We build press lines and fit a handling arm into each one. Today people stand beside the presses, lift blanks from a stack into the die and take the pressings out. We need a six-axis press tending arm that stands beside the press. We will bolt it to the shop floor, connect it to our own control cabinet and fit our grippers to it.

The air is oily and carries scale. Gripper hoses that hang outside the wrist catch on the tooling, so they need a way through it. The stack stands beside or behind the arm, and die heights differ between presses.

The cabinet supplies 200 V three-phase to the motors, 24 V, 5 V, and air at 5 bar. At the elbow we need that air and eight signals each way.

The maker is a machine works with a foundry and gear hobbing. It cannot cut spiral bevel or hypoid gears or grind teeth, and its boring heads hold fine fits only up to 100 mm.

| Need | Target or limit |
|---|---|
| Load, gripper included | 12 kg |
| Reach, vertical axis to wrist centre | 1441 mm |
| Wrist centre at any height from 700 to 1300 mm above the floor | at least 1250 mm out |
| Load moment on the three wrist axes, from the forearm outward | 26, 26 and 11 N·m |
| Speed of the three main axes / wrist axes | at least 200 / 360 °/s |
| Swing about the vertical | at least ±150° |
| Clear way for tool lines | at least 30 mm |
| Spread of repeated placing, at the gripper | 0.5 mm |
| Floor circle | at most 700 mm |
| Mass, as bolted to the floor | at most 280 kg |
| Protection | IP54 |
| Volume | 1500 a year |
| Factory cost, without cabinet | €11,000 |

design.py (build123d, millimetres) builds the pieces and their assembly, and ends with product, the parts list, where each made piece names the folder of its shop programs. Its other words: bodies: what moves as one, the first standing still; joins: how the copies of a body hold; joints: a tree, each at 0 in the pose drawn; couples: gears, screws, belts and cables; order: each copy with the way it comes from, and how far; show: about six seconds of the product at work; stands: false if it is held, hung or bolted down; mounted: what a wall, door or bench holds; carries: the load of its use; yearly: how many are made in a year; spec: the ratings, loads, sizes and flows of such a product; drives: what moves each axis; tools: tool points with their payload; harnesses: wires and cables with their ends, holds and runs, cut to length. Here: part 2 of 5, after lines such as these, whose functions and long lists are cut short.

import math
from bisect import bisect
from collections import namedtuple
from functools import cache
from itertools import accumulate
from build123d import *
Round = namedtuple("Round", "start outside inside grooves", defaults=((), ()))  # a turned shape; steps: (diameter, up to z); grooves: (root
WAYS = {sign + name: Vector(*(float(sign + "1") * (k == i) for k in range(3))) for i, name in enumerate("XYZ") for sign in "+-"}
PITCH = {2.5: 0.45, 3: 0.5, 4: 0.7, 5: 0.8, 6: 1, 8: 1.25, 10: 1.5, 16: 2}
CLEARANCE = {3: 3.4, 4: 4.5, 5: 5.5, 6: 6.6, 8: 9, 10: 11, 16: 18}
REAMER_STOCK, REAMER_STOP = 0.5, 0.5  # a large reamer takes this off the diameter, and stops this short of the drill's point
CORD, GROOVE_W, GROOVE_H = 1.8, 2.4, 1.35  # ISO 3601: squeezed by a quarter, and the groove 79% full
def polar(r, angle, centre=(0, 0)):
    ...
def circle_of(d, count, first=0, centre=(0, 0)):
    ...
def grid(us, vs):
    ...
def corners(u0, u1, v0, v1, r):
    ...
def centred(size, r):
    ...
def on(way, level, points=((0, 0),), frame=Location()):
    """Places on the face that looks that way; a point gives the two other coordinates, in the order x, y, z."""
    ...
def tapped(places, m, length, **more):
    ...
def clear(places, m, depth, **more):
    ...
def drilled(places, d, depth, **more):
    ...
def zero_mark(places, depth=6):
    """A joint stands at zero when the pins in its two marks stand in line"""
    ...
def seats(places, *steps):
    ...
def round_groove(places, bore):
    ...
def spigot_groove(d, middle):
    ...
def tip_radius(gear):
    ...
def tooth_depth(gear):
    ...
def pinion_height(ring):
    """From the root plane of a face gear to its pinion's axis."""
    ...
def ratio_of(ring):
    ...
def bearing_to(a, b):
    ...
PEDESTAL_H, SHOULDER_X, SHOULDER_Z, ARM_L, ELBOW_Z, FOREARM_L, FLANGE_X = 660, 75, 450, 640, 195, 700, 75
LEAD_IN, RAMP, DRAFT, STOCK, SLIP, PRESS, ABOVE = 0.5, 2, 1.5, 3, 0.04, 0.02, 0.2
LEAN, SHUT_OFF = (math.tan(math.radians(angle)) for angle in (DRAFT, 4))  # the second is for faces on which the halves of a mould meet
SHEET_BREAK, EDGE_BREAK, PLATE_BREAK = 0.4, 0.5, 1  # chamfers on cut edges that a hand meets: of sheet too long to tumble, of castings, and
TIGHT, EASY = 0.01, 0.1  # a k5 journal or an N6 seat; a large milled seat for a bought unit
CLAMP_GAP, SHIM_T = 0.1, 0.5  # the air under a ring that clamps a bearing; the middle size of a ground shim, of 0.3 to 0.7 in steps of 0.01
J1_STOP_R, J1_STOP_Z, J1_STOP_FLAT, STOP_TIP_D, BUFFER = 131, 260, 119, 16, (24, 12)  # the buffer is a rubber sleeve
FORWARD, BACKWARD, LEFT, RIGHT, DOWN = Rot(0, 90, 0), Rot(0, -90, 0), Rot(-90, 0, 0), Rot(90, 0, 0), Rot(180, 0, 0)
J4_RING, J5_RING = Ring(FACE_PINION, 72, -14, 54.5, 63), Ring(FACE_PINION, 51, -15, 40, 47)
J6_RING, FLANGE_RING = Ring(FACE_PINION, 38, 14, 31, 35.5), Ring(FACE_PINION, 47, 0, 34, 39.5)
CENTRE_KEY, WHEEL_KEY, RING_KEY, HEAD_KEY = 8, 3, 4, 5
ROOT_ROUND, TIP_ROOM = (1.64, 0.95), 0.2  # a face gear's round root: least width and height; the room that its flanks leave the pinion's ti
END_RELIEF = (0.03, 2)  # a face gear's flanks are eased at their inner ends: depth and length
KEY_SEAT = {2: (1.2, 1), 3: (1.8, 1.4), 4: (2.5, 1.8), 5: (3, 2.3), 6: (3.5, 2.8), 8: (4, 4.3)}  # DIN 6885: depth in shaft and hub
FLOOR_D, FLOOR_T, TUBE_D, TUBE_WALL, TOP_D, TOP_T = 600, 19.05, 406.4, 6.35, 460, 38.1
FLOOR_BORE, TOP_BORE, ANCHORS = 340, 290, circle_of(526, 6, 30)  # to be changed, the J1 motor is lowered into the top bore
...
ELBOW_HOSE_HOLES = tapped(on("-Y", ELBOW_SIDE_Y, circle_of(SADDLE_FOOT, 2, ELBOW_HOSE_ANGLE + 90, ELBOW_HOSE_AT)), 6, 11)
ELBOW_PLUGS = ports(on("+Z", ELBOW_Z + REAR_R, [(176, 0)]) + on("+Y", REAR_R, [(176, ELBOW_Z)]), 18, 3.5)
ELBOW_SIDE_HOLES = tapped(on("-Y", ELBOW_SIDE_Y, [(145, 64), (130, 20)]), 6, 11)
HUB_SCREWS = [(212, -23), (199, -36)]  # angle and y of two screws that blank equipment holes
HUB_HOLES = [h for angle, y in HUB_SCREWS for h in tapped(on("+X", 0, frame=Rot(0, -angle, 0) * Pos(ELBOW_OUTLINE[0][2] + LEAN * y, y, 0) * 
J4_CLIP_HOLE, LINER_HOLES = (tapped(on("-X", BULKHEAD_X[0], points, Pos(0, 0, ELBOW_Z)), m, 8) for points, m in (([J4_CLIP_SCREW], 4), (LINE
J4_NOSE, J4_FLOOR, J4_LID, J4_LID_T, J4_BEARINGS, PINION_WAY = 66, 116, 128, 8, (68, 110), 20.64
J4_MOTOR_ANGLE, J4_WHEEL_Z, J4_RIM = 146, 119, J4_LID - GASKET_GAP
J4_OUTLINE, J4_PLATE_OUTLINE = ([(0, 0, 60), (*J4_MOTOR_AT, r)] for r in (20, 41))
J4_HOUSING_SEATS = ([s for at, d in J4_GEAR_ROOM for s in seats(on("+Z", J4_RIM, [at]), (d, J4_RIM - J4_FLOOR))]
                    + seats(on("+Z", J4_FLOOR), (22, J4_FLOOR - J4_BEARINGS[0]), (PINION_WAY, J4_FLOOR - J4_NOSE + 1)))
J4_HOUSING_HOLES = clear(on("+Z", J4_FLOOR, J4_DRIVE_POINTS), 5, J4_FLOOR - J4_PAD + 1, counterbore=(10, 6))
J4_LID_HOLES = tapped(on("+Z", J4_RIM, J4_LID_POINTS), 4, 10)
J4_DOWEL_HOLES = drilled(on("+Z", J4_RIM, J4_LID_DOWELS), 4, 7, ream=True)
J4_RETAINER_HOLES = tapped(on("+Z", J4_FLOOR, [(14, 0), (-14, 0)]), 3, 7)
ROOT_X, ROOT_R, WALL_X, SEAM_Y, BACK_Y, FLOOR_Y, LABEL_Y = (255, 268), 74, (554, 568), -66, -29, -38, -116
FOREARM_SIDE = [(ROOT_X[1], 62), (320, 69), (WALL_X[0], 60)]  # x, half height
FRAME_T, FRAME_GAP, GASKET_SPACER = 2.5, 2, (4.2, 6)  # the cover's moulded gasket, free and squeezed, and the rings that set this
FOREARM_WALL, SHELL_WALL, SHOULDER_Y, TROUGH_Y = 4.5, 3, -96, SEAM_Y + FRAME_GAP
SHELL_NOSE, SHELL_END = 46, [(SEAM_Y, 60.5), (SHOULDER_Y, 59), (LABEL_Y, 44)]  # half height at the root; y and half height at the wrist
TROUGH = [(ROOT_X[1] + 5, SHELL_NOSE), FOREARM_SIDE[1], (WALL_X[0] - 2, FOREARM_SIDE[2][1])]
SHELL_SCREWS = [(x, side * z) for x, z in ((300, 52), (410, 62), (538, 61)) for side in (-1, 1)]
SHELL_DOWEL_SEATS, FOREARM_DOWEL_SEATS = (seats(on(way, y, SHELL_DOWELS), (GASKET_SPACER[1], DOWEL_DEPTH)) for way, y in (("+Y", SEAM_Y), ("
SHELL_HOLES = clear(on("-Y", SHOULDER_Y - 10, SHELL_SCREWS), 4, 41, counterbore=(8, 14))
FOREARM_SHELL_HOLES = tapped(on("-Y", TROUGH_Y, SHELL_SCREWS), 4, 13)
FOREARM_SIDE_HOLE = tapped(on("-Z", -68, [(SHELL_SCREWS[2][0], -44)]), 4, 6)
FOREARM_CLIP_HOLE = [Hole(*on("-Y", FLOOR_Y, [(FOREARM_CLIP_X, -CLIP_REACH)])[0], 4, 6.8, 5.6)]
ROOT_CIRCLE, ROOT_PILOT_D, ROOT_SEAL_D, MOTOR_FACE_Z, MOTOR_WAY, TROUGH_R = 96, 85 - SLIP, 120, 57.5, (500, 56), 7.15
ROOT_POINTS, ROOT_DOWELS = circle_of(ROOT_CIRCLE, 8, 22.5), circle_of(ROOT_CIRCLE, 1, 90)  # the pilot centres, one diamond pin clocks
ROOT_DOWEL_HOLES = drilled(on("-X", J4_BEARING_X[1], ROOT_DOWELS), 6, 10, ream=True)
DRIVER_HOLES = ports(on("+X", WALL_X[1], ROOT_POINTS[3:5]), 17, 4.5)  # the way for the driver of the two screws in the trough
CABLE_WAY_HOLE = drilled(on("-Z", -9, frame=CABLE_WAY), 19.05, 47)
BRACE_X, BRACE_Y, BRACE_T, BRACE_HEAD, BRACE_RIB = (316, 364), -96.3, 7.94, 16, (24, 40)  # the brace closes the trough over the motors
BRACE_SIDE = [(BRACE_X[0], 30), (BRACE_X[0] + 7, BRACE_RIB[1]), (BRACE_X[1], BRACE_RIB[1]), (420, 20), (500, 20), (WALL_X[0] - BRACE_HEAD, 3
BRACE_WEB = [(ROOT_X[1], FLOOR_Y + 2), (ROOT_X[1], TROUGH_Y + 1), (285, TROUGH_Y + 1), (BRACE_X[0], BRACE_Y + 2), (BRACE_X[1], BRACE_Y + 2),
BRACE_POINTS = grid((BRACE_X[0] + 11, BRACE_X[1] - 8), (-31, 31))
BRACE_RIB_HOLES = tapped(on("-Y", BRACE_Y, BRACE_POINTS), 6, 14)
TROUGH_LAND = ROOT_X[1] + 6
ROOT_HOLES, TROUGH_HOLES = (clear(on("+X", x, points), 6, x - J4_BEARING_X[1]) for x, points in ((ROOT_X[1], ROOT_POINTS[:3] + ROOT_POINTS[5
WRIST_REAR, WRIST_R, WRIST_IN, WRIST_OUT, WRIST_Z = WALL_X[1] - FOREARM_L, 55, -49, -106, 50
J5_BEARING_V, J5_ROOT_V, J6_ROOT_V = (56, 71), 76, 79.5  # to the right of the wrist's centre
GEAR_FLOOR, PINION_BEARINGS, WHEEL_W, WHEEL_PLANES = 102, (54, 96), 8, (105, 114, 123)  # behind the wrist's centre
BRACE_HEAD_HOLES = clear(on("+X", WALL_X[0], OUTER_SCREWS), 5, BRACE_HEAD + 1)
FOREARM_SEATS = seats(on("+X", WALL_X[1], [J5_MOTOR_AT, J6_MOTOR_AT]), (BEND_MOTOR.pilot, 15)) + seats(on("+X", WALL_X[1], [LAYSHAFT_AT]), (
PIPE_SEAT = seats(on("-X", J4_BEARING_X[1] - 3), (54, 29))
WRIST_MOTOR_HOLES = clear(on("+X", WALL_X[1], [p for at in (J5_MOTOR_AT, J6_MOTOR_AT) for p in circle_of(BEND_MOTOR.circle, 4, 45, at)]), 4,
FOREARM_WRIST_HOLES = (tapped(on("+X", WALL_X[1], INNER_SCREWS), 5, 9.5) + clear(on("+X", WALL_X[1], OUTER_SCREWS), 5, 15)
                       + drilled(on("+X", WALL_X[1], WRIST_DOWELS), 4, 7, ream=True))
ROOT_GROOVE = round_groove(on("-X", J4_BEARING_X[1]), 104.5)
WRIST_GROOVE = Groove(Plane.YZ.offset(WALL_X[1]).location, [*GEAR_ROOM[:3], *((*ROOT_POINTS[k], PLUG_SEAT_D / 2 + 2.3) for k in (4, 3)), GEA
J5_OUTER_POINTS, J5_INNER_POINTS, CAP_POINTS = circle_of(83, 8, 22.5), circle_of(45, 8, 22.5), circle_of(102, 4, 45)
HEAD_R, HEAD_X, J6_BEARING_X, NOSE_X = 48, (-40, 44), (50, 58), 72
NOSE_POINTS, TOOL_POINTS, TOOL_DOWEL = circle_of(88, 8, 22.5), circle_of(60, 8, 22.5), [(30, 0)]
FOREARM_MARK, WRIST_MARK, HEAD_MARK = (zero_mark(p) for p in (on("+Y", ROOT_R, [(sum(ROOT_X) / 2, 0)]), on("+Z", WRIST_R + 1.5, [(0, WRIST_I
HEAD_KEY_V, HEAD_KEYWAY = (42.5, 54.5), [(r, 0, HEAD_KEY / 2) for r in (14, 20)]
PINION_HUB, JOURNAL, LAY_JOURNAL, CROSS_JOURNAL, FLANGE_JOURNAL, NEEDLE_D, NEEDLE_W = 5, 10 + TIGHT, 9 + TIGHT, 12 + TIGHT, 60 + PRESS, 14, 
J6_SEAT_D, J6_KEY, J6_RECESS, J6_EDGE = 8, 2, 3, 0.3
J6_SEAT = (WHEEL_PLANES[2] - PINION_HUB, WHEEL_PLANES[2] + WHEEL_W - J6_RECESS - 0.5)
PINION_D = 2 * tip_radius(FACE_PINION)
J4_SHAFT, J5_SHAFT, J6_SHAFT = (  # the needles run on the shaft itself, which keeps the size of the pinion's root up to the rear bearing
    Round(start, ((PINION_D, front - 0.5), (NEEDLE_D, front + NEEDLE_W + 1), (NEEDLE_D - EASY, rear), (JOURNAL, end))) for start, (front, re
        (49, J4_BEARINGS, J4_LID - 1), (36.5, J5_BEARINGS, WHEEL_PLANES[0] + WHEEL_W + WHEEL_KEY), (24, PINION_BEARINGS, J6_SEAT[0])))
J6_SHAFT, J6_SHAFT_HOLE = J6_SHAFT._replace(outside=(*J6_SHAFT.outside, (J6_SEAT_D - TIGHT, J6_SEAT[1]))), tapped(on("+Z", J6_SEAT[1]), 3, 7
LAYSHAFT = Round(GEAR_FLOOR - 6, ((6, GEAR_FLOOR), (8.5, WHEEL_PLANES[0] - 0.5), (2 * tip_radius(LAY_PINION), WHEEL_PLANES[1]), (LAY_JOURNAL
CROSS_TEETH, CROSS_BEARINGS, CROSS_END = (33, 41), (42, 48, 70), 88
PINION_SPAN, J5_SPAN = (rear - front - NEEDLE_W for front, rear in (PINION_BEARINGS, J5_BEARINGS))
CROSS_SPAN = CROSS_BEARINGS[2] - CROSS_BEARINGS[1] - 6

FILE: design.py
BEARING_SLEEVE, J5_BEARING_SLEEVE, WHEEL_SPACER, BEARING_COLLAR, CROSS_SPACER = (Round(0, ((outside, length),), ((d, length),)) for outside, d, length in (
    *((21.9, 19, span) for span in (PINION_SPAN, J5_SPAN)), (13.5, 10.1, 3), (13.5, JOURNAL - PRESS, 2.5), (15.5, 12.1, CROSS_SPAN)))
CROSS_SHAFT = Round(CROSS_TEETH[0], ((PINION_D, CROSS_TEETH[1]), (14, CROSS_BEARINGS[0]), (CROSS_JOURNAL, CROSS_END - 0.5)))
CROSS_SHAFT_HOLE = tapped(on("+Z", CROSS_END - 0.5), 4, 10)
J4_HUB_END = J4_ROOT_X - J4_BEARING_X[1] + CLAMP_GAP
RING_BLANKS = {
    J4_RING: Round(J4_HUB_END, ((110 + PRESS, J4_ROOT_X - J4_BEARING_X[0]), (119, -8), (2 * J4_RING.outer, 0)), ((85, 0),)),
    J5_RING: Round(CROSS_BEARINGS[0] - J5_ROOT_V, ((35 - TIGHT, J5_BEARING_V[1] - J5_ROOT_V + SHIM_T), (58, -4), (2 * J5_RING.outer, 0)),
                   ((24 - TIGHT, -6 - CROSS_SPAN), (21, -6), (24 - TIGHT, 0))),
    J6_RING: Round(-3, ((2 * J6_RING.outer, 0), (24, CROSS_END - J6_ROOT_V)), ((CROSS_JOURNAL, CROSS_END - J6_ROOT_V),)),
    FLANGE_RING: Round(pinion_height(FLANGE_RING) - J6_BEARING_X[0], ((67, -5), (2 * FLANGE_RING.outer, 0)), ((FLANGE_JOURNAL - 3 * PRESS, 0),))}
J4_HUB_DOWEL_HOLES = drilled(on("-Z", J4_HUB_END, [p[::-1] for p in ROOT_DOWELS]), 6, 10, ream=True)
RING_HOLES = {J4_RING: tapped(on("-Z", J4_HUB_END, ROOT_POINTS), 6, 12) + J4_HUB_DOWEL_HOLES, J5_RING: clear(on("+Z", 0, J5_INNER_POINTS), 4, 6, countersink=9.2)}
J6_SHIM_T = J6_ROOT_V - 3 - J5_ROOT_V
J4_CLAMP_RING = Round(J4_BEARING_X[1] + SHIM_T, ((135 - SLIP, FRONT_X + CLAMP_GAP), (163, ROOT_X[0] - 2)), ((126, 247), (132, ROOT_X[0] - 2)))
J4_CLAMP_RING_HOLES = clear(on("+Z", ROOT_X[0] - 2, J4_CLAMP_POINTS), 4, 9, countersink=9.2)
J4_SLEEVE = Round(BULKHEAD_X[0] - 1, ((85, J4_ROOT_X - 3), (88, J4_ROOT_X), (85 + 4 * PRESS, J4_ROOT_X + 12)), ((80, J4_ROOT_X + 12),))
J4_PIPE = Round(103.5, ((53.8, J4_BEARING_X[1] - 3), (54 + 4.5 * PRESS, ROOT_X[1]), (57, ROOT_X[1] + 4)), ((50, ROOT_X[1] + 4),))
PIPE_BUSH = Round(REAR_COVER_X - 5, ((98, REAR_COVER_X),), ((54.1, REAR_COVER_X - GROOVE_W), (56.9, REAR_COVER_X)))  # holds an O-ring against the cover
PIPE_BUSH_HOLES = clear(on("-Z", PIPE_BUSH.start, BUSH_POINTS), 4, 6)
BUSH_COVER_HOLES = tapped(on("-Z", 0, BUSH_POINTS), 4, REAR_COVER_T + 2)
WRIST_CAP = Round(-WRIST_OUT - 5, ((95 - SLIP, -WRIST_OUT), (2 * WRIST_R + 1, 3 - WRIST_OUT)), grooves=spigot_groove(95, -WRIST_OUT - 2.2))
WRIST_CAP_HOLES = clear(on("+Z", 3 - WRIST_OUT, CAP_POINTS), 3, 5, countersink=6.9)
BACK_RING = Round(HEAD_X[1] - 7, ((82 - SLIP, HEAD_X[1] + SHIM_T), (2 * HEAD_R, J6_BEARING_X[0] + 2)), ((71, J6_BEARING_X[0]), (76, J6_BEARING_X[0] + 2)), spigot_groove(82, HEAD_X[1] - 3.5))
BACK_RING_GROOVE = round_groove(on("+Z", J6_BEARING_X[0] + 2), 79)
BACK_RING_HOLES = clear(on("+Z", J6_BEARING_X[0] + 2, NOSE_POINTS), 3, 9)
NOSE_RING = Round(J6_BEARING_X[0] + 2 + CLAMP_GAP, ((2 * HEAD_R, NOSE_X),), ((76, J6_BEARING_X[1]), (71, NOSE_X - 5), (78, NOSE_X)))
NOSE_RING_HOLES = clear(on("+Z", NOSE_X, NOSE_POINTS), 3, 21, counterbore=(6, 5))
NOSE_MARK = zero_mark(on("+Z", NOSE_X, [(43.5, 0)]))  # its mate is the flange's dowel
TOOL_FLANGE = Round(HEAD_X[0] + 1, ((55, 6), (FLANGE_JOURNAL, J6_BEARING_X[1]), (66, 60), (70, FLANGE_X)), ((50, FLANGE_X),), ((58.8, pinion_height(FLANGE_RING) - 0.7, 1.6),))
TOOL_FLANGE_HOLES = tapped(on("+Z", FLANGE_X, TOOL_POINTS), 4, 9) + drilled(on("+Z", FLANGE_X, TOOL_DOWEL), 4, 7, ream=True)
KEYS = {J4_SHAFT: (JOURNAL, WHEEL_KEY, J4_WHEEL_Z, J4_WHEEL_Z + WHEEL_W), CROSS_SHAFT: (CROSS_JOURNAL, RING_KEY, 79, 87), TOOL_FLANGE: (FLANGE_JOURNAL, RING_KEY, 16, 36),
        RING_BLANKS[J5_RING]: (35 - TIGHT, HEAD_KEY, *(v - J5_ROOT_V for v in HEAD_KEY_V)), LAYSHAFT: (LAY_JOURNAL, WHEEL_KEY, WHEEL_PLANES[1] + 2, WHEEL_PLANES[1] + 2 + WHEEL_W),
        J5_SHAFT: (JOURNAL, WHEEL_KEY, WHEEL_PLANES[0], WHEEL_PLANES[0] + WHEEL_W), J6_SHAFT: (J6_SEAT_D - TIGHT, J6_KEY, J6_SEAT[1] - WHEEL_W, J6_SEAT[1])}  # shaft, width, from, to

# ---------------------------------------------------------------- tool bracket and elbow box
TOOL_PLATE, TOOL_PLATE_T, TOOL_PLATE_BORE, BOOM_END, BOOM_T = 80, 12.7, 36, 220, 3.04
BOOM_R, BOOM_DEPTH, BOOM_SIDE = 4, (-8, -25), TOOL_PLATE / 2 + BOOM_T
BOOM_PATH = [(-BOOM_SIDE, BOOM_DEPTH[0]), (-BOOM_SIDE, -BOOM_SIDE), (BOOM_SIDE, -BOOM_SIDE), (BOOM_SIDE, BOOM_DEPTH[0])]
BOOM_SCREWS = [(FLANGE_X + TOOL_PLATE_T / 2, z) for z in (-28, -18.2)]
BOOM_WEB_SCREWS = [(FLANGE_X + TOOL_PLATE_T / 2, y) for y in (-20, 0, 20)]
TOOL_PLATE_SEAT = seats(on("+X", FLANGE_X + TOOL_PLATE_T), (TOOL_PLATE_BORE, TOOL_PLATE_T + 0.5))
TOOL_PLATE_HOLES = clear(on("+X", FLANGE_X + TOOL_PLATE_T, TOOL_POINTS), 4, 14, counterbore=(8, 4.7))
TOOL_PLATE_DOWEL = drilled(on("+X", FLANGE_X + TOOL_PLATE_T, [(-TOOL_DOWEL[0][0], 0)]), 4, 15, ream=True)
BOOM_HOLES = tapped(on("+Y", TOOL_PLATE / 2, BOOM_SCREWS) + on("-Y", -TOOL_PLATE / 2, BOOM_SCREWS) + on("-Z", -TOOL_PLATE / 2, BOOM_WEB_SCREWS), 5, 11)
CASE_X, CASE_Y, CASE_Z, CASE_T, CASE_LIP = (-131, 92), (-5, 133), (POST_Z + PLATE_T, 192), 1.52, 22
BRACKET_SCREWS = grid((-12, 44), (CASE_Y[0] + 14, CASE_Y[1] - 14))
HOOD_SCREW = [(CASE_X[0] + 10, CASE_Y[0] + 14)]
SIGNAL_BOARD, SIGNAL_BOARD_AT = (84, 62), (-62, 78)
CASE_GLAND_AT, CASE_AIR_AT, CASE_SOCKET_AT = (116, 140), (116, 166), (64, 158)
TOOL_SHELL, TOOL_CUTOUT, TOOL_SOCKET_SPAN = (44, 30), (37, 24), 53
TOOL_SOCKET_SCREWS = circle_of(TOOL_SOCKET_SPAN, 2, 0, CASE_SOCKET_AT)
TRAY_PATH = [(CASE_X[0], CASE_Z[1]), (CASE_X[0], CASE_Z[0]), (CASE_X[1], CASE_Z[0]), (CASE_X[1], CASE_Z[1])]
HOOD_PATH = [(CASE_Y[1] - CASE_LIP, CASE_Z[0] + CASE_T), (CASE_Y[1], CASE_Z[0] + CASE_T), (CASE_Y[1], CASE_Z[1]),
             (CASE_Y[0], CASE_Z[1]), (CASE_Y[0], CASE_Z[0] + CASE_T), (CASE_Y[0] + CASE_LIP, CASE_Z[0] + CASE_T)]
VALVE_AT, VALVE_SCREWS = (116, 160), circle_of(24, 2, 90)  # on the front wall


# ---------------------------------------------------------------- sketches and features
def across(way, level=0):
    """The sketch plane square to that axis, with the two other coordinates in the order x, y, z."""
    return {"X": Plane.YZ.offset(level), "Y": Plane.XZ.offset(-level), "Z": Plane.XY.offset(level)}[way]


def polygon(points):
    return Face(Wire.make_polygon([p for p, q in zip(points, [*points[1:], points[0]]) if math.dist(p, q) > 1e-6]))


def belt(circles, grow=0):
    """The outline that runs anticlockwise round circles (u, v, radius); a negative radius makes a hollow corner."""
    circles = [(u, v, r + grow) for u, v, r in circles]
    normals = [bearing_to(a, b) - math.degrees(math.acos((a[2] - b[2]) / math.dist(a[:2], b[:2]))) for a, b in zip(circles, [*circles[1:], circles[0]])]
    edges = []
    for k, c in enumerate(circles):
        after, sweep_angle = circles[(k + 1) % len(circles)], (normals[k] - normals[k - 1]) % 360 - 360 * (c[2] < 0)
        edges.append(Edge.make_three_point_arc(*(polar(c[2], normals[k - 1] + sweep_angle * f, c) for f in (0, 0.5, 1))))
        edges.append(Edge.make_line(polar(c[2], normals[k], c), polar(after[2], normals[k], after)))
    return Face(Wire(edges))


def drafted(circles, way, start, end, grow=0, edge=0, lean=LEAN):
    """A prism that narrows by the draft from start to end, where its edge is rounded."""
    with BuildPart() as prism:
        loft([across(way, start) * belt(circles, grow), across(way, end) * belt(circles, grow - lean * abs(end - start))], ruled=True)
        if edge:
            fillet(prism.edges().group_by(Axis((0, 0, 0), WAYS["+" + way]))[-(end > start)], edge)
    return prism.part


def spun(points, place=Location()):
    """A solid of revolution about z through corners (radius, z) or (radius, z, fillet)."""
    face = polygon([p[:2] for p in points])
    for r, z, size in (p for p in points if len(p) == 3):
        face = face.fillet_2d(size, [face.vertices().sort_by_distance((r, z, 0))[0]])
    return place * Solid.revolve(Plane.XZ * face, 360, Axis.Z)


def boss(way, start, end, at, d, lean=2 * LEAN):
    """A round boss or core along that axis, d across at its end and wider at its start."""
    return spun([(0, 0), (d / 2 + lean * abs(end - start), 0), (d / 2, abs(end - start)), (0, abs(end - start))],
                Plane(on("+" + way, start, [at])[0][0], z_dir=WAYS["+" + way] * (end - start)).location)


def rod(d, start, end, at=(0, 0), way="Z"):
    return boss(way, start, end, at, d, 0)


def block(xs, ys, zs):
    return Solid.make_box(*(abs(b - a) for a, b in (xs, ys, zs)), Plane((min(xs), min(ys), min(zs))))


def roofed(way, low, high):
    """The room between two end faces across x or z, which are drafted both ways from a parting at y = 0."""
    ridge = [(end + inward * LEAN * abs(y), y) for end, inward, ys in ((low, 1, (200, 0, -200)), (high, -1, (-200, 0, 200))) for y in ys]
    face = across("Z", -400) * polygon(ridge) if way == "X" else across("X", -400) * polygon([p[::-1] for p in ridge])
    return Solid.extrude(face, WAYS["+Z" if way == "X" else "+X"] * 800)


def half_section(shape, lead_in=LEAD_IN):
    """The corners (radius, z) of a turned shape, with a lead-in on every outside edge and a ramp at a slight step."""
    sides = []
    for steps in (shape.outside, shape.inside or ((0, shape.outside[-1][1]),)):
        starts = [shape.start, *(z + RAMP * (abs(after - d) < 0.3) for (d, z), (after, _) in zip(steps, steps[1:]))]
        sides.append([(d / 2, level) for (d, z), z0 in zip(steps, starts) for level in (z0, z)])
    sharp, points = [Vector(*p) for p in sides[0] + sides[1][::-1]], []
    for a, b, c in zip([sharp[-1], *sharp], sharp, [*sharp[1:], sharp[0]]):
        size = min(lead_in, round((b - a).length / 4, 1), round((c - b).length / 4, 1))
        broken = b.X > 0 and size and (b - a).cross(c - b).Z > 0
        points += [b + (a - b).normalized() * size, b + (c - b).normalized() * size] if broken else [b]
    return [(p.X, p.Y) for p in points]


def section_of(shape, lead_in=LEAD_IN):
    section = polygon(half_section(shape, lead_in))
    for d, middle, width in shape.grooves:
        section -= Pos(d / 2 + 2, middle) * Face.make_rect(4, width)
    return Plane.XZ * section


def cut(*tools):
    add(list(tools), mode=Mode.SUBTRACT)


def drill(*patterns):
    """Holes with their drill points, counterbores and countersinks; threads stand at the major diameter."""
    for holes in filter(None, patterns):
        tools = []
        for h in holes:
            r, core = h.d / 2, (h.d - PITCH[h.d]) / 2 if h.thread else (h.d - REAMER_STOCK * (h.ream and h.d > 13)) / 2
            wide, deep = h.counterbore[0] / 2, h.counterbore[1]
            mouth = [(wide, -ABOVE), (wide, deep), (r, deep)] if deep else [(h.countersink / 2 + ABOVE, -ABOVE), (r, h.countersink / 2 - r)] if h.countersink else [(r, -ABOVE)]
            full = h.thread or h.depth - REAMER_STOP
            thread = [(r, full), (core, full)] if core < r else []
            tools.append(spun([(0, -ABOVE), *mouth, *thread, (core, h.depth), (0, h.depth + 0.6 * core)], Plane(h.at, z_dir=-h.out).location))
        cut(*tools)


def lead_ins(seat):
    """A lead-in at the mouth, and at each further step that is more than a relief."""
    return [LEAD_IN] + [LEAD_IN * (b[1] - a[1] >= 5) for a, b in zip(seat.steps, seat.steps[1:])]


def bore(*patterns, plain=False):
    for seat in (s for pattern in patterns for s in pattern):
        points, top = [(0, 0)], 0
        for (d, depth), lead_in in zip(seat.steps, [0] if plain else lead_ins(seat)):
            points += [(d / 2 + lead_in, top), (d / 2, top + lead_in), (d / 2, depth)]
            top = depth
        cut(spun([*points, (0, top)], Plane(seat.at, z_dir=-seat.out).location))


def rims(part, way, level):
    """The outlines of a piece's flat faces at that level of the axis."""
    return [face.outer_wire() for face in part.faces().filter_by(across(way)) if abs(face.center().dot(WAYS["+" + way]) - level) < 0.001]


def break_edges(piece, way, levels, size=EDGE_BREAK):
    chamfer([edge for level in levels for rim in rims(piece.part, way, level) for edge in rim.edges()], size)


def ringed(circles, grow=0):
    return belt(circles, grow) if len(circles) > 1 else Face(Wire.make_circle(circles[0][2] + grow))


def groove(*grooves):
    cut(*(g.face * Solid.extrude((ringed(g.circles, GROOVE_W / 2) - ringed(g.circles, -GROOVE_W / 2)).face(), (0, 0, -GROOVE_H)) for g in grooves))


def flowing_section(z, x0, x1, y0, y1, full, bevel, parting):
    """A full, drafted oval across z; bevel slopes the rear half of its outer side."""
    x, half, edges = (x0 + x1) / 2, (x1 - x0) / 2, []
    for high, power, slope in ((y0 - parting, full, bevel), (y1 - parting, 5, 0)):
        lean = min(2 * LEAN * abs(high), 0.6 * half)
        fine = []
        for k in range(401):
            t = k * math.pi / 400
            u = math.copysign(abs(math.cos(t)) ** (2 / power), math.cos(t))
            rise = abs(math.sin(t)) ** (2 / power) if 0 < k < 400 else 0
            rise -= slope * max(rise - 1.02 - 0.45 * u, 0)
            fine.append(Vector(x + (half - lean * rise) * u, parting + high * rise, z))
        run = [0, *accumulate((b - a).length for a, b in zip(fine, fine[1:]))]
        spots = [(bisect(run, s := run[-1] * k / 14) - 1, s) for k in range(1, 14)]
        points = [fine[0], *(fine[i] + (fine[i + 1] - fine[i]) * ((s - run[i]) / (run[i + 1] - run[i])) for i, s in spots), fine[-1]]
        ways = [Vector(-lean, way * high, 0).normalized() * (run[-1] / 14) for way in (1, -1)]
        edges.append(Edge.make_spline(points, ways, parameters=list(range(15)), scale=False))
    return Wire(edges)


def closing(row, depth, how, parting):
    """Rows that close an end, as a dome or as a barrel about y."""
    z, x0, x1, y0, y1, *rest = row
    x, rows = (x0 + x1) / 2, []
    for f in (0.12, 0.2, 0.3, 0.4, 0.5, 0.6, 0.7, 0.8, 0.87, 0.93, 0.97, 0.99, 1):
        fy = f**0.75 if how == "dome" else f**0.5
        rows.append((z + depth * (1 - math.sqrt(1 - f * f)), x + (x0 - x) * f, x + (x1 - x) * f, parting + (y0 - parting) * fy, parting + (y1 - parting) * fy, *rest))
    return rows


def flowing(rows, parting, start=None, end=None, count=20):
    """A smooth body along z, lofted through evenly spaced sections on curves that never overshoot the rows."""
    rows = (closing(rows[0], *start, parting) if start else rows[:1]) + rows[1:-1] + (closing(rows[-1], -end[0], end[1], parting)[::-1] if end else rows[-1:])
    steps = [math.hypot(b[0] - a[0], max(abs(v - u) for u, v in zip(a[1:5], b[1:5]))) for a, b in zip(rows, rows[1:])]
    rates = [[(v - u) / h for u, v in zip(a, b)] for a, b, h in zip(rows, rows[1:], steps)]
    slopes = [rates[0], *([2 * p * q / (p + q) if p * q > 0 else 0 for p, q in zip(a, b)] for a, b in zip(rates, rates[1:])), rates[-1]]
    sections = []
    for i in range(count):
        s, k = i * sum(steps) / (count - 1), 0
        while k < len(steps) - 1 and s > steps[k]:
            s, k = s - steps[k], k + 1
        t, h = s / steps[k], steps[k]
        row = [(1 + 2 * t) * (1 - t) ** 2 * a + t * (1 - t) ** 2 * h * p + t * t * (3 - 2 * t) * b + t * t * (t - 1) * h * q
               for a, b, p, q in zip(rows[k], rows[k + 1], slopes[k], slopes[k + 1])]
        sections.append(flowing_section(*row, parting))
    return Solid.make_loft(sections)


def curve(points):
    if len(points) == 3:
        return Edge.make_three_point_arc(*points)
    return Edge.make_spline([Vector(p) for p in points], parameters=list(range(len(points))))


def involute(angle):
    return math.tan(angle) - angle


def base_circle(gear):
    """A 20 degree gear's base radius, and half its tooth's angle there."""
    pressure = math.radians(20)
    return gear.module * gear.teeth / 2 * math.cos(pressure), (math.pi / 2 + 2 * gear.shift * math.tan(pressure)) / gear.teeth + involute(pressure)


def teeth_of(gear):
    """The outline of a spur gear, with a tooth on +x."""
    (base, half), tip = base_circle(gear), tip_radius(gear)
    root, half = tip - tooth_depth(gear), half - gear.thin / (gear.module * gear.teeth)
    radii = [max(base, root) + (tip - max(base, root)) * f for f in ((0, 0.06, 0.25, 0.56, 1) if gear.teeth < 30 else (0, 0.4, 1))]
    flank = [(r, math.degrees(half - involute(math.acos(base / r)))) for r in radii]
    edges, pitch = [], 360 / gear.teeth
    for k in range(gear.teeth):
        left, right = ([polar(r, k * pitch + side * a) for r, a in flank] for side in (-1, 1))
        feet = [polar(root, k * pitch + a) for a in (-flank[0][1], flank[0][1], pitch - flank[0][1])]
        edges += [curve(left), Edge.make_line(left[-1], right[-1]), curve(right[::-1]), Edge.make_line(*feet[1:])]
        if root < base:
            edges += [Edge.make_line(feet[0], left[0]), Edge.make_line(right[0], feet[1])]
    return Face(Wire(edges))


def gap_side(ring, x, z, side):
    """The y to which the pinion's tooth sweeps out one side of a face gear's gap, at x along the pinion and z above the root."""
    (base, half), depth = base_circle(ring.pinion), pinion_height(ring) - z
    reach, swept = math.sqrt((tip_radius(ring.pinion) + TIP_ROOM) ** 2 - depth**2), []
    for aside in (reach * k / 60 for k in range(-60, 61)):
        flank = half - involute(math.acos(min(1, base / math.hypot(aside, depth))))
        turn = (math.atan2(aside, depth) - side * flank) / ratio_of(ring)
        swept.append(side * (ring.offset + aside - x * math.sin(turn)) / math.cos(turn))
    return side * max(swept)


def gap_sections(ring, levels=6, count=10):
    """Sections across one gap, from inside the rim to outside: the points of both flanks, from the round root upward."""
    wide, low, high = 1.6 * ring.pinion.module, ROOT_ROUND[1], tooth_depth(ring.pinion) + 0.05
    start, end = math.sqrt(ring.inner**2 - (abs(ring.offset) + wide) ** 2) - ABOVE, math.sqrt(ring.outer**2 - max(abs(ring.offset) - wide, 0) ** 2) + ABOVE
    sections = []
    for x in (start + (end - start) * k / (count - 1) for k in range(count)):
        rows = []
        for z in (low + (high - low) * k / (levels - 1) for k in range(levels)):
            a, b = gap_side(ring, x, z, -1), gap_side(ring, x, z, 1)
            eased = END_RELIEF[0] * max(1 - (math.hypot(x, ring.offset) - ring.inner) / END_RELIEF[1], 0)
            spare = max((ROOT_ROUND[0] - (b - a)) / 2, eased)
            rows.append((Vector(x, a - spare, z), Vector(x, b + spare, z)))
        sections.append(list(zip(*rows)))
    return sections


def root_arc(a, b):
    return Edge.make_three_point_arc(a, (a.X, (a.Y + b.Y) / 2, 0.05), b)

def face_gap(ring):
    return Solid.make_loft([Wire([curve(a[::-1]), root_arc(a[0], b[0]), curve(b), Edge.make_line(b[-1], a[-1])]) for a, b in gap_sections(ring)])


def keyway(shape, width):
    """The broached way in a hub, on +x."""
    return block((0, round(shape.inside[0][0]) / 2 + KEY_SEAT[width][1]), (-width / 2, width / 2), (shape.start, shape.inside[-1][1]))


def keyseat(d, width, start, end):
    """The milled seat in a shaft, on +x; its round ends lie beyond the key."""
    return Solid.extrude(across("X", d / 2 - KEY_SEAT[width][0]) * belt([(0, start, width / 2), (0, end, width / 2)]), (width, 0, 0))


def folded(path, t, r):
    """The section of a sheet whose outer side runs along path and turns left, square, with inner radius r."""
    outer = [Vector(*p) for p in path]
    lefts = [Vector(a.Y - b.Y, b.X - a.X).normalized() * t for a, b in zip(outer, outer[1:])]
    inner = [p + sum(lefts[max(k - 1, 0):k + 1], Vector()) for k, p in enumerate(outer)]
    face = Face(Wire.make_polygon(outer + inner[::-1]))
    for points, radius in ((outer, r + t), (inner, r)):
        face = face.fillet_2d(radius, [face.vertices().sort_by_distance(p)[0] for p in points[1:-1]])
    return face


def punch(way, span, points, d):
    cut(*(rod(d, *span, p, way) for p in points))


# ---------------------------------------------------------------- pedestal
def make_floor_flange(holes=ANCHOR_HOLES, edge=PLATE_BREAK):
    with BuildPart() as flange:
        with BuildSketch():
            Circle(FLOOR_D / 2)
            Circle(FLOOR_BORE / 2, mode=Mode.SUBTRACT)
        extrude(amount=FLOOR_T)
        if edge:
            chamfer(flange.edges().filter_by(GeomType.CIRCLE), edge)
        drill(holes[:len(ANCHORS)], holes[len(ANCHORS):])
    return flange.part


def make_pedestal_tube():
    with BuildPart() as tube:
        with BuildSketch():
            Circle(TUBE_D / 2)
            Circle(TUBE_D / 2 - TUBE_WALL, mode=Mode.SUBTRACT)
        extrude(amount=PEDESTAL_H - TOP_T - FLOOR_T)
    return tube.part


def make_top_plate(holes=TOP_HOLES, edge=PLATE_BREAK):
    with BuildPart() as plate:
        with BuildSketch():
            Circle(TOP_D / 2)
            Circle(TOP_BORE / 2, mode=Mode.SUBTRACT)
        extrude(amount=TOP_T)
        if edge:
            break_edges(plate, "Z", (0, TOP_T), edge)
        drill(holes)
    return plate.part


# ---------------------------------------------------------------- castings: the skin with its stock, the cored rooms, the machined piece
def bulge(wall=0):
    """The round swelling on the right of the base that makes room for the J1 motor, with a flat on its shoulder."""
    r = BULGE_R - wall
    return spun([(0, 12 + wall), (r, 12 + wall, 30 - wall), (r, BULGE_Y + 22 - wall, 34 - wall), (55, BULGE_CROWN - wall, 90), (0, BULGE_CROWN - wall)],
                Pos(BULGE_AT[0], 0, BULGE_AT[1]) * RIGHT * Rot(0, 0, 200)) - BULGE_FLAT * rod(2 * BULGE_R, -wall, 20)


def connector_box(wall=0, rear=BOX_X - STOCK):
    levels = [(FOOT_T - 1 + wall / 6, rear - BOX_Z * LEAN * (not wall), BOX_Y + BOX_Z * LEAN), (BOX_Z - wall / 2, rear, BOX_Y), (ROOF[2] - wall, ROOF[0] + wall, ROOF[1])]
    return Solid.make_loft([(across("Z", z) * belt(corners(x, -40, wall - y, y - wall, 6))).outer_wire() for z, x, y in levels], ruled=True)


@cache
def base_skin():
    with BuildPart() as skin:
        add(drafted(corners(-FOOT / 2, FOOT / 2, -FOOT / 2, FOOT / 2, FOOT_CORNER + 6), "Z", -STOCK, FOOT_T, edge=2))
        add(spun([(0, 10), (COLUMN_R, 10), (COLUMN_R - 5, 236, 20), (NECK_R + 3, 250, 20), (NECK_R + 2.4, 281, 1.5), (NECK_R + 0.3, 281), (NECK_R, BASE_H + STOCK), (0, BASE_H + STOCK)], Rot(0, 0, 60)))
        add(connector_box())
        add(bulge())
        add(boss("Z", 10, 150, J1_MOTOR_AT, 152, LEAN))
        add(boss("Z", 10, J1_STOP_Z + STOCK, (J1_STOP_R, 0), J1_STOP_BOSS, 0.7 * LEAN))  # carries the stop pin
    return skin.part


@cache
def base_rooms():
    with BuildPart() as room:
        add(spun([(0, FOOT_T - 6), (COLUMN_R - BASE_WALL, FOOT_T - 6, 5), (COLUMN_R - 5 - BASE_WALL, 234, 6), (0, 234)], Rot(0, 0, 60)))
        add(connector_box(BASE_WALL, BOX_X + 14))
        add(bulge(BASE_WALL))
        add(rod(140, -STOCK, 150, J1_MOTOR_AT))
        add(rod(220, -STOCK, FOOT_T))
        extrude(across("X", BOX_X + 20) * belt(corners(-WINDOW_Y, WINDOW_Y, *WINDOW_Z, 8)), 35, WAYS["-X"])
        add(BATTERY_WALL * drafted(centred(BATTERY_BODY, 5), "Z", 10, -12, 1.5, lean=0))
        cut(spun([(0, 180), (42, 180), (46, DECK_Z + 1), (86, DECK_Z + 1, 6), (86, 222), (112, 232), (NECK_R - 3, 232), (NECK_R - 3, BASE_H), (0, BASE_H)]))
        cut(spun([(0, DECK_Z - STOCK), (67, DECK_Z - STOCK), (67, 214, 4), (34, 214), (33, 243), (0, 243)], Pos(*J1_MOTOR_AT)))
        cut(Rot(0, 0, J1_GREASE_PORTS[0][0]) * rod(20, 80, COLUMN_R, (0, J1_GREASE_PORTS[0][1]), "X"))
        cut(boss("Z", J1_STOP_Z, DECK_Z + 2, (J1_STOP_R, 0), J1_STOP_BOSS - 4))
        cut(block((J1_STOP_FLAT - BASE_WALL, FOOT / 2), (-FOOT / 2, 0), (J1_STOP_Z - BASE_WALL, BASE_H)))  # the wall under the stop pin's flat
        cut(BULGE_FLAT * boss("Z", 0, -18, BULGE_HOLE_AT, 20))
        cut(block((BOND_X, BOND_X + 18), (BOND_AT[0] - 8, BOND_AT[0] + 8), (0, BOND_AT[1] + 8)))
        cut(block((SHELF_X, SHELF_X + 18), (-20, 20), (0, SHELF_SCREWS[0][1] + 6)))
    gear_room = spun([(0, 170), (23, 170), (23, GEAR_FLOOR_Z), (79, GEAR_FLOOR_Z, 3), (79, 238), (88, 238), (88, LEDGE_Z + STOCK), (110, LEDGE_Z + STOCK), (110, BASE_H + STOCK), (0, BASE_H + STOCK)])
    return room.part, gear_room


def make_base():
    with BuildPart() as base:
        add(base_skin())
        for room in base_rooms():
            cut(room)
        cut(block((-200, 200), (-200, 200), (-10, 0)), rod(300, BASE_H, BASE_H + 10), block((-200, BOX_X), (-140, 140), (FOOT_T + 2, BASE_H)))
        extrude(across("Z", DECK_Z) * belt(J1_MOTOR_FACE), 15, WAYS["-Z"], mode=Mode.SUBTRACT)
        cut(block((J1_STOP_FLAT, FOOT / 2), (-FOOT / 2, NECK_R), (J1_STOP_Z, BASE_H)))  # room for the stop pin to bend
        cut(*(flat * block((0, 10), *((-size / 2, size / 2) for size in PLUG_FLAT)) for flat in PLUG_FLATS))
        break_edges(base, "Z", (0, BASE_H))
        bore(BASE_SEATS, J1_MOTOR_SEAT)
        drill(FOOT_HOLES + FOOT_DOWEL_HOLES + J1_CASE_HOLES + J1_MOTOR_HOLES + BASE_PLATE_HOLES + J1_STOP_SEAT + BASE_PLUGS + BATTERY_HOLES + HOLD_DOWN_HOLES[:3],
              HOLD_DOWN_HOLES[3:] + BASE_MARK + BOND_HOLE + BULGE_HOLE + J1_STOP_SCREW + SHELF_HOLES)
    return base.part


@cache
def turret_skin():
    with BuildPart() as skin:
        add(flowing([(*row, 3.6, 0) for row in TURRET_ROWS], 0))
        add(spun([(0, 280), (TURRET_R, 280), (TURRET_R, TURRET_FOOT_Z + 3, 6), (50, 338), (0, 340)], Rot(0, 0, 90)) & roofed("Z", J1_FACE_Z - 9, 400))
        add(spun([(0, -RIM_Y - 3), (BARREL_R - 0.5, -RIM_Y - 3, 3), (BARREL_R, 0), (BARREL_R - 1.5, 46, 5), (66, 46), (65, 53), (0, 53)], Pos(SHOULDER_X, 0, SHOULDER_Z) * RIGHT * Rot(0, 0, 40)))
        for outline, right, left in ((corners(*DOG_TAB_X, DOG_TAB_Z[0], DOG_TAB_Z[1] + STOCK, 4), -26, 26), (corners(-74, -50, 408, 450, 4), -27, 7),
                                     ([(-24, 476, 4), (14, 476, 4), (14, 507, 4), (-3, 505, 4)], -28, 7), (corners(28, 92, 505, GUARD_Z + STOCK, 4), -38, 7)):
            add([drafted(outline, "Y", 0, right), drafted(outline, "Y", 0, left)])  # the J1 dog's tab, the rear pad, the ridge above it and the guard's pad
        for angle in J2_STOPS:
            add(Pos(SHOULDER_X, 0, SHOULDER_Z) * Rot(0, angle, 0) * drafted(J2_LUG, "Y", 0, J2_STOP_Y, 0.5))
        add(Pos(TURRET_CLAMP_AT[0], 0, TURRET_CLAMP_AT[1]) * drafted(centred((CLAMP_SPAN + 11, CLAMP_W + 2), 4), "Y", 0, TURRET_CLAMP_Y))
    return skin.part


@cache
def turret_rooms():
    with BuildPart() as room:
        extrude(across("Y", TURRET_POCKET_Y) * belt([(-34, 352, 10), (16, 352, 10), (-6, 418, 10), (-34, 418, 10)]), 20 - TURRET_POCKET_Y, WAYS["+Y"])
        add(rod(BOOT_D - 4, J1_FACE_Z - 10, 360))
        add(spun([(0, -20), (70, -20), (69, -J2_MOTOR_Y - STOCK), (44, -J2_MOTOR_Y - STOCK), (43, 25), (0, 25)], Pos(SHOULDER_X, 0, SHOULDER_Z) * RIGHT))
    return (room.part,)


def make_turret():
    with BuildPart() as turret:
        add(turret_skin())
        cut(*turret_rooms())
        cut(rod(240, 280, SKIRT_Z) - rod(PILOT_RING[0], TURRET_FOOT_SEAT[0].at.Z, J1_FACE_Z))
        cut(rod(J2_FACE_D, CARRIER_Y - 2, -60, SHOULDER, "Y"), rod(MOTOR_FACE_D, J2_MOTOR_Y, 0, SHOULDER, "Y"), block((20, 100), (-50, 20), (GUARD_Z, GUARD_Z + 10)))
        cut(block((-90, 90), (-120, TURRET_HOSE_AT[1] + 11), (TURRET_HOSE_Z, TURRET_HOSE_Z + 12)), block(DOG_TAB_X, (-40, 40), (DOG_TAB_Z[1], DOG_TAB_Z[1] + 12)))
        break_edges(turret, "Z", (SKIRT_Z, GUARD_Z))
        bore(TURRET_FOOT_SEAT, BOOT_SEAT, J2_CARRIER_SEAT, J2_MOTOR_SEAT)
        groove(J2_CARRIER_GROOVE, J1_VENT_GROOVE)
        drill(TURRET_FOOT_HOLES, J2_DOWEL_HOLES + TURRET_PLUG + TURRET_MARKS + J2_GREASE_INLET + J1_DOG_RECESS,
              J2_CARRIER_HOLES + J2_MOTOR_HOLES + J1_DOG_HOLE + GUARD_HOLES + TURRET_CLAMP_HOLES + HOSE_CLIP_HOLE + TURRET_HOSE_HOLES + EYE_HOLES)
    return turret.part


def arm_pad(rim):
    return [(ARM_WINDOW_X, z, ARM_WINDOW_R + rim) for z in ARM_PAD_Z]


@cache
def arm_skin():
    with BuildPart() as skin:
        add(flowing(ARM_ROWS, ARM_PARTING, count=44, **ARM_ENDS))
        add([boss("Y", ARM_PARTING + 1, ARM_FACE_Y + STOCK, at, d) for at, d in (((0, 0), 169), ((0, ARM_L), 135), *((at, d) for _, at, d, _ in ARM_STOPS))])
        add(drafted(arm_pad(15), "Y", ARM_PARTING + 1, ARM_PAD_Y + STOCK))
        add([drafted(corners(HOSE_PAD_X - 11, HOSE_PAD_X + 11, z - 40, z + 40, 8), "Y", -130, HOSE_PAD_Y, lean=3 * LEAN) for z in HOSE_PADS])
        add([drafted(ARM_NUB, "Y", ARM_PARTING, y, edge=1.5) for y in (-102, -82)])
        cut(spun([(0, -DIMPLE_Y), (DIMPLE_D / 2 - 2, -DIMPLE_Y, 3), (DIMPLE_D / 2 + 6, 12 - DIMPLE_Y), (0, 12 - DIMPLE_Y)], Pos(0, 0, ARM_L) * RIGHT))
    return skin.part


@cache
def arm_rooms():
    """The cable way between two bulkheads, and a grease room for each reducer"""
    rows = [(z, x0 + ARM_WALL, x1 - ARM_WALL, y0 + ARM_WALL, y1 - ARM_WALL, *rest) for z, x0, x1, y0, y1, *rest in ARM_ROWS[3:8]]
    with BuildPart() as way:
        add(flowing([(100, -76, 43, *rows[0][3:]), *rows, (572, -72, 46, -143, *rows[-1][4:])], ARM_PARTING - ARM_WALL))
        for window in ARM_WINDOWS:
            extrude(across("Y", ARM_PAD_Y + STOCK) * belt(window), 30, WAYS["-Y"])
        cut(*(rod(d + 2, ARM_FACE_Y, end, at, "Y") for _, at, d, end in ARM_STOPS))
    top = -ARM_FACE_Y - STOCK
    channels = [place * rod(14, 7, -20, (seat - 2, 0), "Y") for place, seat, _ in ARM_GREASE_WAYS[2:]]  # lead the grease past the J3 reducer's case
    return (way.part, spun([(0, top), (66, top), (66, 112), (70, 119), (62, 146, 22), (0, 152)], RIGHT),
            spun([(0, top), (52, top), (52, 116, 6), (32, 133, 16), (0, 134)], Pos(0, 0, ARM_L) * RIGHT * Rot(0, 0, 90)).fuse(*channels))


def make_lower_arm():
    with BuildPart() as arm:
        add(arm_skin())
        cut(*arm_rooms())
        cut(block((-100, 100), (ARM_FACE_Y, -60), (-100, 720)))
        cut(block((-100, 30), (ARM_PAD_Y, -60), (ARM_PAD_Z[0] - 50, ARM_PAD_Z[1] + 50)))
        break_edges(arm, "Y", (ARM_FACE_Y, ARM_PAD_Y, HOSE_PAD_Y))
        bore(ARM_SEATS)
        drill(J2_CASE_HOLES + J3_CASE_HOLES + ARM_COVER_HOLES + ARM_STOP_HOLES + ARM_HOSE_HOLES + ARM_PLUGS + ARM_MARKS)
    return arm.part


def barrel():
    profile = [(0, REAR_X - 6), (REAR_R, REAR_X - 6), (REAR_R, 176, 120), (FRONT_R - 1, FRONT_X + 6), (0, FRONT_X + 6)]
    return spun(profile, Pos(0, 0, ELBOW_Z) * FORWARD * Rot(0, 0, 150)) & roofed("X", REAR_X - 5, FRONT_X + 5)


def hub_relief(wall=0):
    """The step in the elbow's side in which the J3 reducer turns."""
    return Solid.extrude(across("Z", -100) * polygon([(-100, -45 + wall), (72 + wall, -45 + wall), (92 + wall, -75), (-100, -75)]), (0, 0, 200))


@cache
def elbow_skin():
    pad = J4_DRIVE_IN_ELBOW * Pos(0, 0, J4_PAD + STOCK)
    with BuildPart() as skin:
        add(drafted(ELBOW_OUTLINE, "Y", 0, ELBOW_SIDE_Y, edge=7))
        cut(hub_relief())
        add(boss("Y", -40, CARRIER_Y - 2 - STOCK, (0, 0), 104))
        add(barrel())
        loft([pad * Pos(0, 0, -depth) * belt([(0, 0, r), (0, spread, r)]) for depth, spread, r in ((0, 0.5, 32), (26, 32, 34))], ruled=True)
        add([drafted(corners(x - 12, x + 12, 58, POST_Z + STOCK, 4), "Y", 0, -38) for x, y in POSTS])
        add([Rot(0, angle, 0) * drafted(corners(-13, 13, J3_STOP_R - 19, J3_STOP_R + 11, 4), "Y", 0, ELBOW_SIDE_Y + 2) for angle in J3_STOPS])
    return skin.part


@cache
def elbow_rooms():
    """The closed neck for the harness, with its window for the J3 motor, and the barrel's cable room and oil room"""
    with BuildPart() as tub:
        add(drafted(ELBOW_OUTLINE, "Y", DECK_Y - DECK_T, ELBOW_SIDE_Y + ELBOW_WALL, -ELBOW_WALL, 3))
        add(drafted(DECK_WINDOW, "Y", 0, DECK_Y - DECK_T - 1))
        cut(hub_relief(ELBOW_WALL), barrel())
        cut(boss("Y", -50, J3_MOTOR_Y + STOCK, (0, 0), 106))
        cut(*(boss("Y", 0, DECK_Y - 17, p, 12, LEAN) for p in MOTOR_COVER_POINTS))
        cut(*(boss("Y", ELBOW_SIDE_Y, ELBOW_SIDE_Y + 19, (h.at.X, h.at.Z), 13) for h in ELBOW_SIDE_HOLES + ELBOW_HOSE_HOLES))  # keep these holes blind
        cut(drafted([(*polar(56, angle), 8) for angle, _ in HUB_SCREWS], "Y", 0, ELBOW_SIDE_Y))
        extrude(across("Z", 70) * belt(corners(126, BULKHEAD_X[0] - 1, -46, DECK_Y - DECK_T - 3, 9)), 60, WAYS["+Z"])
    with BuildPart() as bore_room:
        add(spun([(0, REAR_X - 6), (CABLE_ROOM_R, REAR_X - 6), (CABLE_ROOM_R, BULKHEAD_X[0], 10), (42, BULKHEAD_X[0]), (42, BULKHEAD_X[1]), (92, BULKHEAD_X[1], 4), (92, 178, 30),
                  (79, 222, 4), (61, 222), (61, FRONT_X + 6), (0, FRONT_X + 6)], Pos(0, 0, ELBOW_Z) * FORWARD * Rot(0, 0, 150)))
        cut(J4_DRIVE_IN_ELBOW * rod(62, 70, J4_PAD) & block((BULKHEAD_X[0] + 4, FRONT_X), (-120, 120), (0, 300)))
        cut(*(boss("X", BULKHEAD_X[1] - 1, BULKHEAD_X[1] + 5, (h.at.Y, h.at.Z), 12) for h in J4_CLIP_HOLE + LINER_HOLES))
    return tub.part, bore_room.part


def make_elbow_housing():
    with BuildPart() as elbow:
        add(elbow_skin())
        for room in elbow_rooms():
            cut(room)
        cut(rod(2 * REAR_R + 2, REAR_X - 8, REAR_X, J4_AXIS, "X"), rod(200, FRONT_X, FRONT_X + 10, J4_AXIS, "X"), rod(J3_FACE_D, CARRIER_Y - 2, -60, way="Y"),
            rod(J3_FACE_D, J3_MOTOR_Y, J3_MOTOR_Y + 20, way="Y"), J4_DRIVE_IN_ELBOW * rod(J4_PAD_D, J4_PAD, J4_PAD + 10), block((-5, 80), (-45, 5), (POST_Z, POST_Z + 10)))
        cut(block((-80, FRONT_X), (DECK_Y, 1), (-80, DECK_FACE_Z)))
        break_edges(elbow, "X", (FRONT_X,))
        bore(J3_CARRIER_SEAT, J3_MOTOR_SEAT, J4_BEARING_SEAT, J4_SEAL_SEAT, J4_DRIVE_SEAT, ELBOW_GLAND_SEAT)
        groove(J3_CARRIER_GROOVE, J4_CLAMP_GROOVE, J4_DRIVE_GROOVE)
        drill(J3_CARRIER_HOLES + J3_MOTOR_HOLES + J4_CLAMP_HOLES + REAR_COVER_HOLES + J4_DRIVE_HOLES + POST_HOLES + MOTOR_COVER_HOLES + DECK_GROMMET_HOLES,
              ELBOW_HOSE_HOLES + ELBOW_PLUGS + ELBOW_SIDE_HOLES + J4_CLIP_HOLE + LINER_HOLES + J3_DOWEL_HOLES + ELBOW_MARKS + HUB_HOLES)
    return elbow.part


def j4_wheel_room():
    return boss("Z", J4_LID + 2, J4_FLOOR + 2, (0, 0), 97).fuse(boss("Z", J4_FLOOR + 2, J4_NOSE - 2, (0, 0), 14, LEAN))


@cache
def j4_housing_skin():
    with BuildPart() as skin:
        add(drafted(J4_OUTLINE, "Z", J4_LID + 2, J4_PAD + 4, edge=3))
        add(boss("Z", J4_PAD + 5, J4_PAD - 2, (0, 0), 62))
        add(boss("Z", J4_PAD, J4_NOSE - 2, (0, 0), 35, LEAN))
        cut(j4_wheel_room())
    return skin.part

def make_j4_drive_housing():
    with BuildPart() as housing:
        add(j4_housing_skin())
        cut(rod(200, J4_RIM, J4_LID + 5))
        cut(spun([(0, J4_NOSE - 5), (36, J4_NOSE - 5), (36, J4_PAD), (J4_SPIGOT_D / 2, J4_PAD), (J4_SPIGOT_D / 2, J4_NOSE + LEAD_IN), (J4_SPIGOT_D / 2 - LEAD_IN, J4_NOSE), (0, J4_NOSE)]))
        bore(J4_HOUSING_SEATS[:2], plain=True)
        bore(J4_HOUSING_SEATS[2:])
        drill(J4_HOUSING_HOLES + J4_LID_HOLES + J4_DOWEL_HOLES + J4_RETAINER_HOLES)
    return housing.part


def side_view(points, y, less=0):
    """A section of the forearm across y, from the corners (x, half height) of its upper half."""
    return across("Y", y) * polygon([(x, less - z) for x, z in points] + [(x, z - less) for x, z in points[::-1]])


def end_view(points, x):
    """A section of the forearm across x, from the corners (y, half height) of its upper half."""
    return across("X", x) * polygon([(y, -z) for y, z in points[::-1]] + points)


def drafted_side(points, start, end, true_at, less=0):
    """A prism along y that narrows by the draft from start to end, and has these corners at y = true_at."""
    sections = []
    for y in (start, end):
        inward = LEAN * (abs(y - start) - abs(true_at - start))
        drawn = [(points[0][0] + inward, points[0][1]), *points[1:-1], (points[-1][0] - inward, points[-1][1])]
        sections.append(side_view(drawn, y, less + inward).outer_wire())
    return Solid.make_loft(sections, ruled=True)


def forearm_bore():
    return rod(48, J4_BEARING_X[1] - 40, ROOT_X[1] + 25, way="X")


@cache
def forearm_skin():
    outline, hub = [(ROOT_X[1] - STOCK, FOREARM_SIDE[0][1]), *FOREARM_SIDE[1:], (WALL_X[1] + STOCK, FOREARM_SIDE[-1][1] - 0.5)], J4_BEARING_X[1] - 7
    with BuildPart() as skin:
        add([drafted_side(outline, 0, y, SEAM_Y) for y in (SEAM_Y - 2, 40)])
        extrude(across("Z", -80) * polygon([(ROOT_X[0], -80), (600, -80), (600, BACK_Y), (480, BACK_Y), (360, 4), (ROOT_X[1], 36), (ROOT_X[0], 36)]), 160, WAYS["+Z"], mode=Mode.INTERSECT)
        cut(drafted_side([*FOREARM_SIDE[:2], TROUGH[2]], 50, BACK_Y, BACK_Y, FOREARM_WALL + 1.5))  # the open way for tool lines, between two gussets
        cut(drafted_side(TROUGH, SEAM_Y - 12, FLOOR_Y, SEAM_Y, FOREARM_WALL))
        add(Solid.extrude(end_view([(BACK_Y, SHELL_END[0][1] + 1), *SHELL_END], WALL_X[0] - 8), (30, 0, 0)) & roofed("X", WALL_X[0] - 5, WALL_X[1] + 4.5))
        add([drafted([(x, z, 5), (x, math.copysign(max(abs(z) + 0.5, 60), z), 5)], "Y", BACK_Y - 2, SEAM_Y - 2, 1) for x, z in SHELL_SCREWS])
        for side in (-1, 1):  # the brace's two ribs, each tied to its wall and to the root
            add(drafted(corners(*BRACE_X, *sorted(side * z for z in BRACE_RIB), 5), "Y", FLOOR_Y + 1, BRACE_Y - 2))
            add([drafted(corners(x, x + 7, *sorted((side * 34, side * 66)), 2), "Y", FLOOR_Y + 1, SEAM_Y + 3) for x in (BRACE_X[0] + 3, BRACE_X[1] - 10)])
            web = drafted(corners(ROOT_X[1] + 2, BRACE_X[0] + 6, *sorted((side * 27, side * 37)), 2), "Y", FLOOR_Y + 1, BRACE_Y)
            add(web & Solid.extrude(across("Z", -50) * polygon(BRACE_WEB), (0, 0, 100)))
        add(rod(124, hub, ROOT_X[1] - 4, way="X") & roofed("X", hub, ROOT_X[1]))
        add(spun([(0, ROOT_X[0] - 2), (ROOT_R, ROOT_X[0], 2), (ROOT_R, ROOT_X[1] + 1), (0, ROOT_X[1] + 1)], FORWARD) & roofed("X", hub, ROOT_X[1] - LEAD_IN))
        add([rod(ROOT_CIRCLE + 14, *ROOT_X, way="X"), block((ROOT_X[1], TROUGH_LAND), (FLOOR_Y - 13, FLOOR_Y + 2), (-30, 30))])  # the flat lands for the screws' heads
    return skin.part


def make_forearm():
    face, pilot, land = J4_BEARING_X[1], ROOT_PILOT_D / 2, ROOT_SEAL_D / 2
    with BuildPart() as forearm:
        add(forearm_skin())
        cut(forearm_bore(), block((WALL_X[1], 600), (-130, 0), (-80, 80)), block(BRACE_X, (-130, BRACE_Y), (-50, 50)))
        cut(block((ROOT_X[1] + 1, WALL_X[0]), (-130, TROUGH_Y), (-80, 80)) - block((BRACE_WEB[2][0], BRACE_X[1]), (-130, 0), (-BRACE_RIB[1], BRACE_RIB[1])))
        walls = [[(x, side * (MOTOR_WAY[1] - TROUGH_R), TROUGH_R) for x in (MOTOR_WAY[0] + TROUGH_R, WALL_X[0] - 1 - TROUGH_R)] for side in (-1, 1)]
        for room in ([(WALL_X[0] - TROUGH_R, side * (MOTOR_FACE_Z - TROUGH_R), TROUGH_R) for side in (-1, 1)], *walls):
            extrude(across("Y", FLOOR_Y - 0.5) * belt(room), 40, WAYS["-Y"], mode=Mode.SUBTRACT)  # the motors' face, and the walls beside them
        cut(spun([(0, face - 8), (79, face - 8), (79, ROOT_X[0] - 0.7), (land, ROOT_X[0] - 0.7), (land, face + LEAD_IN), (land - LEAD_IN, face), (pilot, face),
                  (pilot, face - 3 + LEAD_IN), (pilot - LEAD_IN, face - 3), (0, face - 3)], FORWARD))
        bore(FOREARM_SEATS, PIPE_SEAT)
        bore(FOREARM_DOWEL_SEATS, plain=True)
        groove(ROOT_GROOVE, WRIST_GROOVE)
        drill(FOREARM_SHELL_HOLES + ROOT_HOLES + TROUGH_HOLES + ROOT_DOWEL_HOLES + WRIST_MOTOR_HOLES + FOREARM_WRIST_HOLES + FOREARM_CLIP_HOLE + DRIVER_HOLES + BRACE_RIB_HOLES,
              CABLE_WAY_HOLE + FOREARM_MARK + FOREARM_SIDE_HOLE)
    return forearm.part


def make_forearm_brace(holes=BRACE_HEAD_HOLES):
    with BuildPart() as brace:
        extrude(side_view(BRACE_SIDE, BRACE_Y), BRACE_T, WAYS["-Y"])
        fillet(brace.edges().filter_by(Axis.Y), 1.5)
        punch("Y", (BRACE_Y - BRACE_T, BRACE_Y), BRACE_POINTS, CLEARANCE[6])
        drill(holes)
    return brace.part


def shell_body(wall=0):
    """The faceted side cover of the forearm, or the room in it."""
    ends = [(WALL_X[0] - FRAME_GAP + 2 * wall, z) for _, z in SHELL_END]
    levels = [(SEAM_Y + wall, [(ROOT_X[1] + 2 + wall, SHELL_NOSE), FOREARM_SIDE[1], ends[0]]), (SHOULDER_Y + wall / 3, [(286 + wall, 36), (322, 66), ends[1]]),
              (LABEL_Y + wall, [(316 + wall, 14), (338, 46), ends[2]])]
    with BuildPart() as body:
        loft([side_view(points, y, wall) for y, points in levels], ruled=True)
    return body.part


@cache
def forearm_cover_skin():
    with BuildPart() as skin:
        add(shell_body())
        cut(shell_body(SHELL_WALL))
        for x, z in SHELL_SCREWS:  # a boss leans with the wall, and runs on to the roof inside
            leaning = Vector(0, -1, -math.copysign(LEAN, z))
            foot, top = (Pos(leaning * height) * (across("Y", SEAM_Y) * Pos(x, z) * Wire.make_circle(r)) for height, r in ((0, 5), (SEAM_Y - LABEL_Y, 6)))
            add([Solid.extrude(Face(foot), leaning * (SEAM_Y - SHOULDER_Y - 4)), Solid.make_loft([foot, top], ruled=True) & shell_body(1)])
    return skin.part


def make_forearm_cover():
    with BuildPart() as cover:
        add(forearm_cover_skin())
        bore(SHELL_DOWEL_SEATS)
        drill(SHELL_HOLES)
    return cover.part
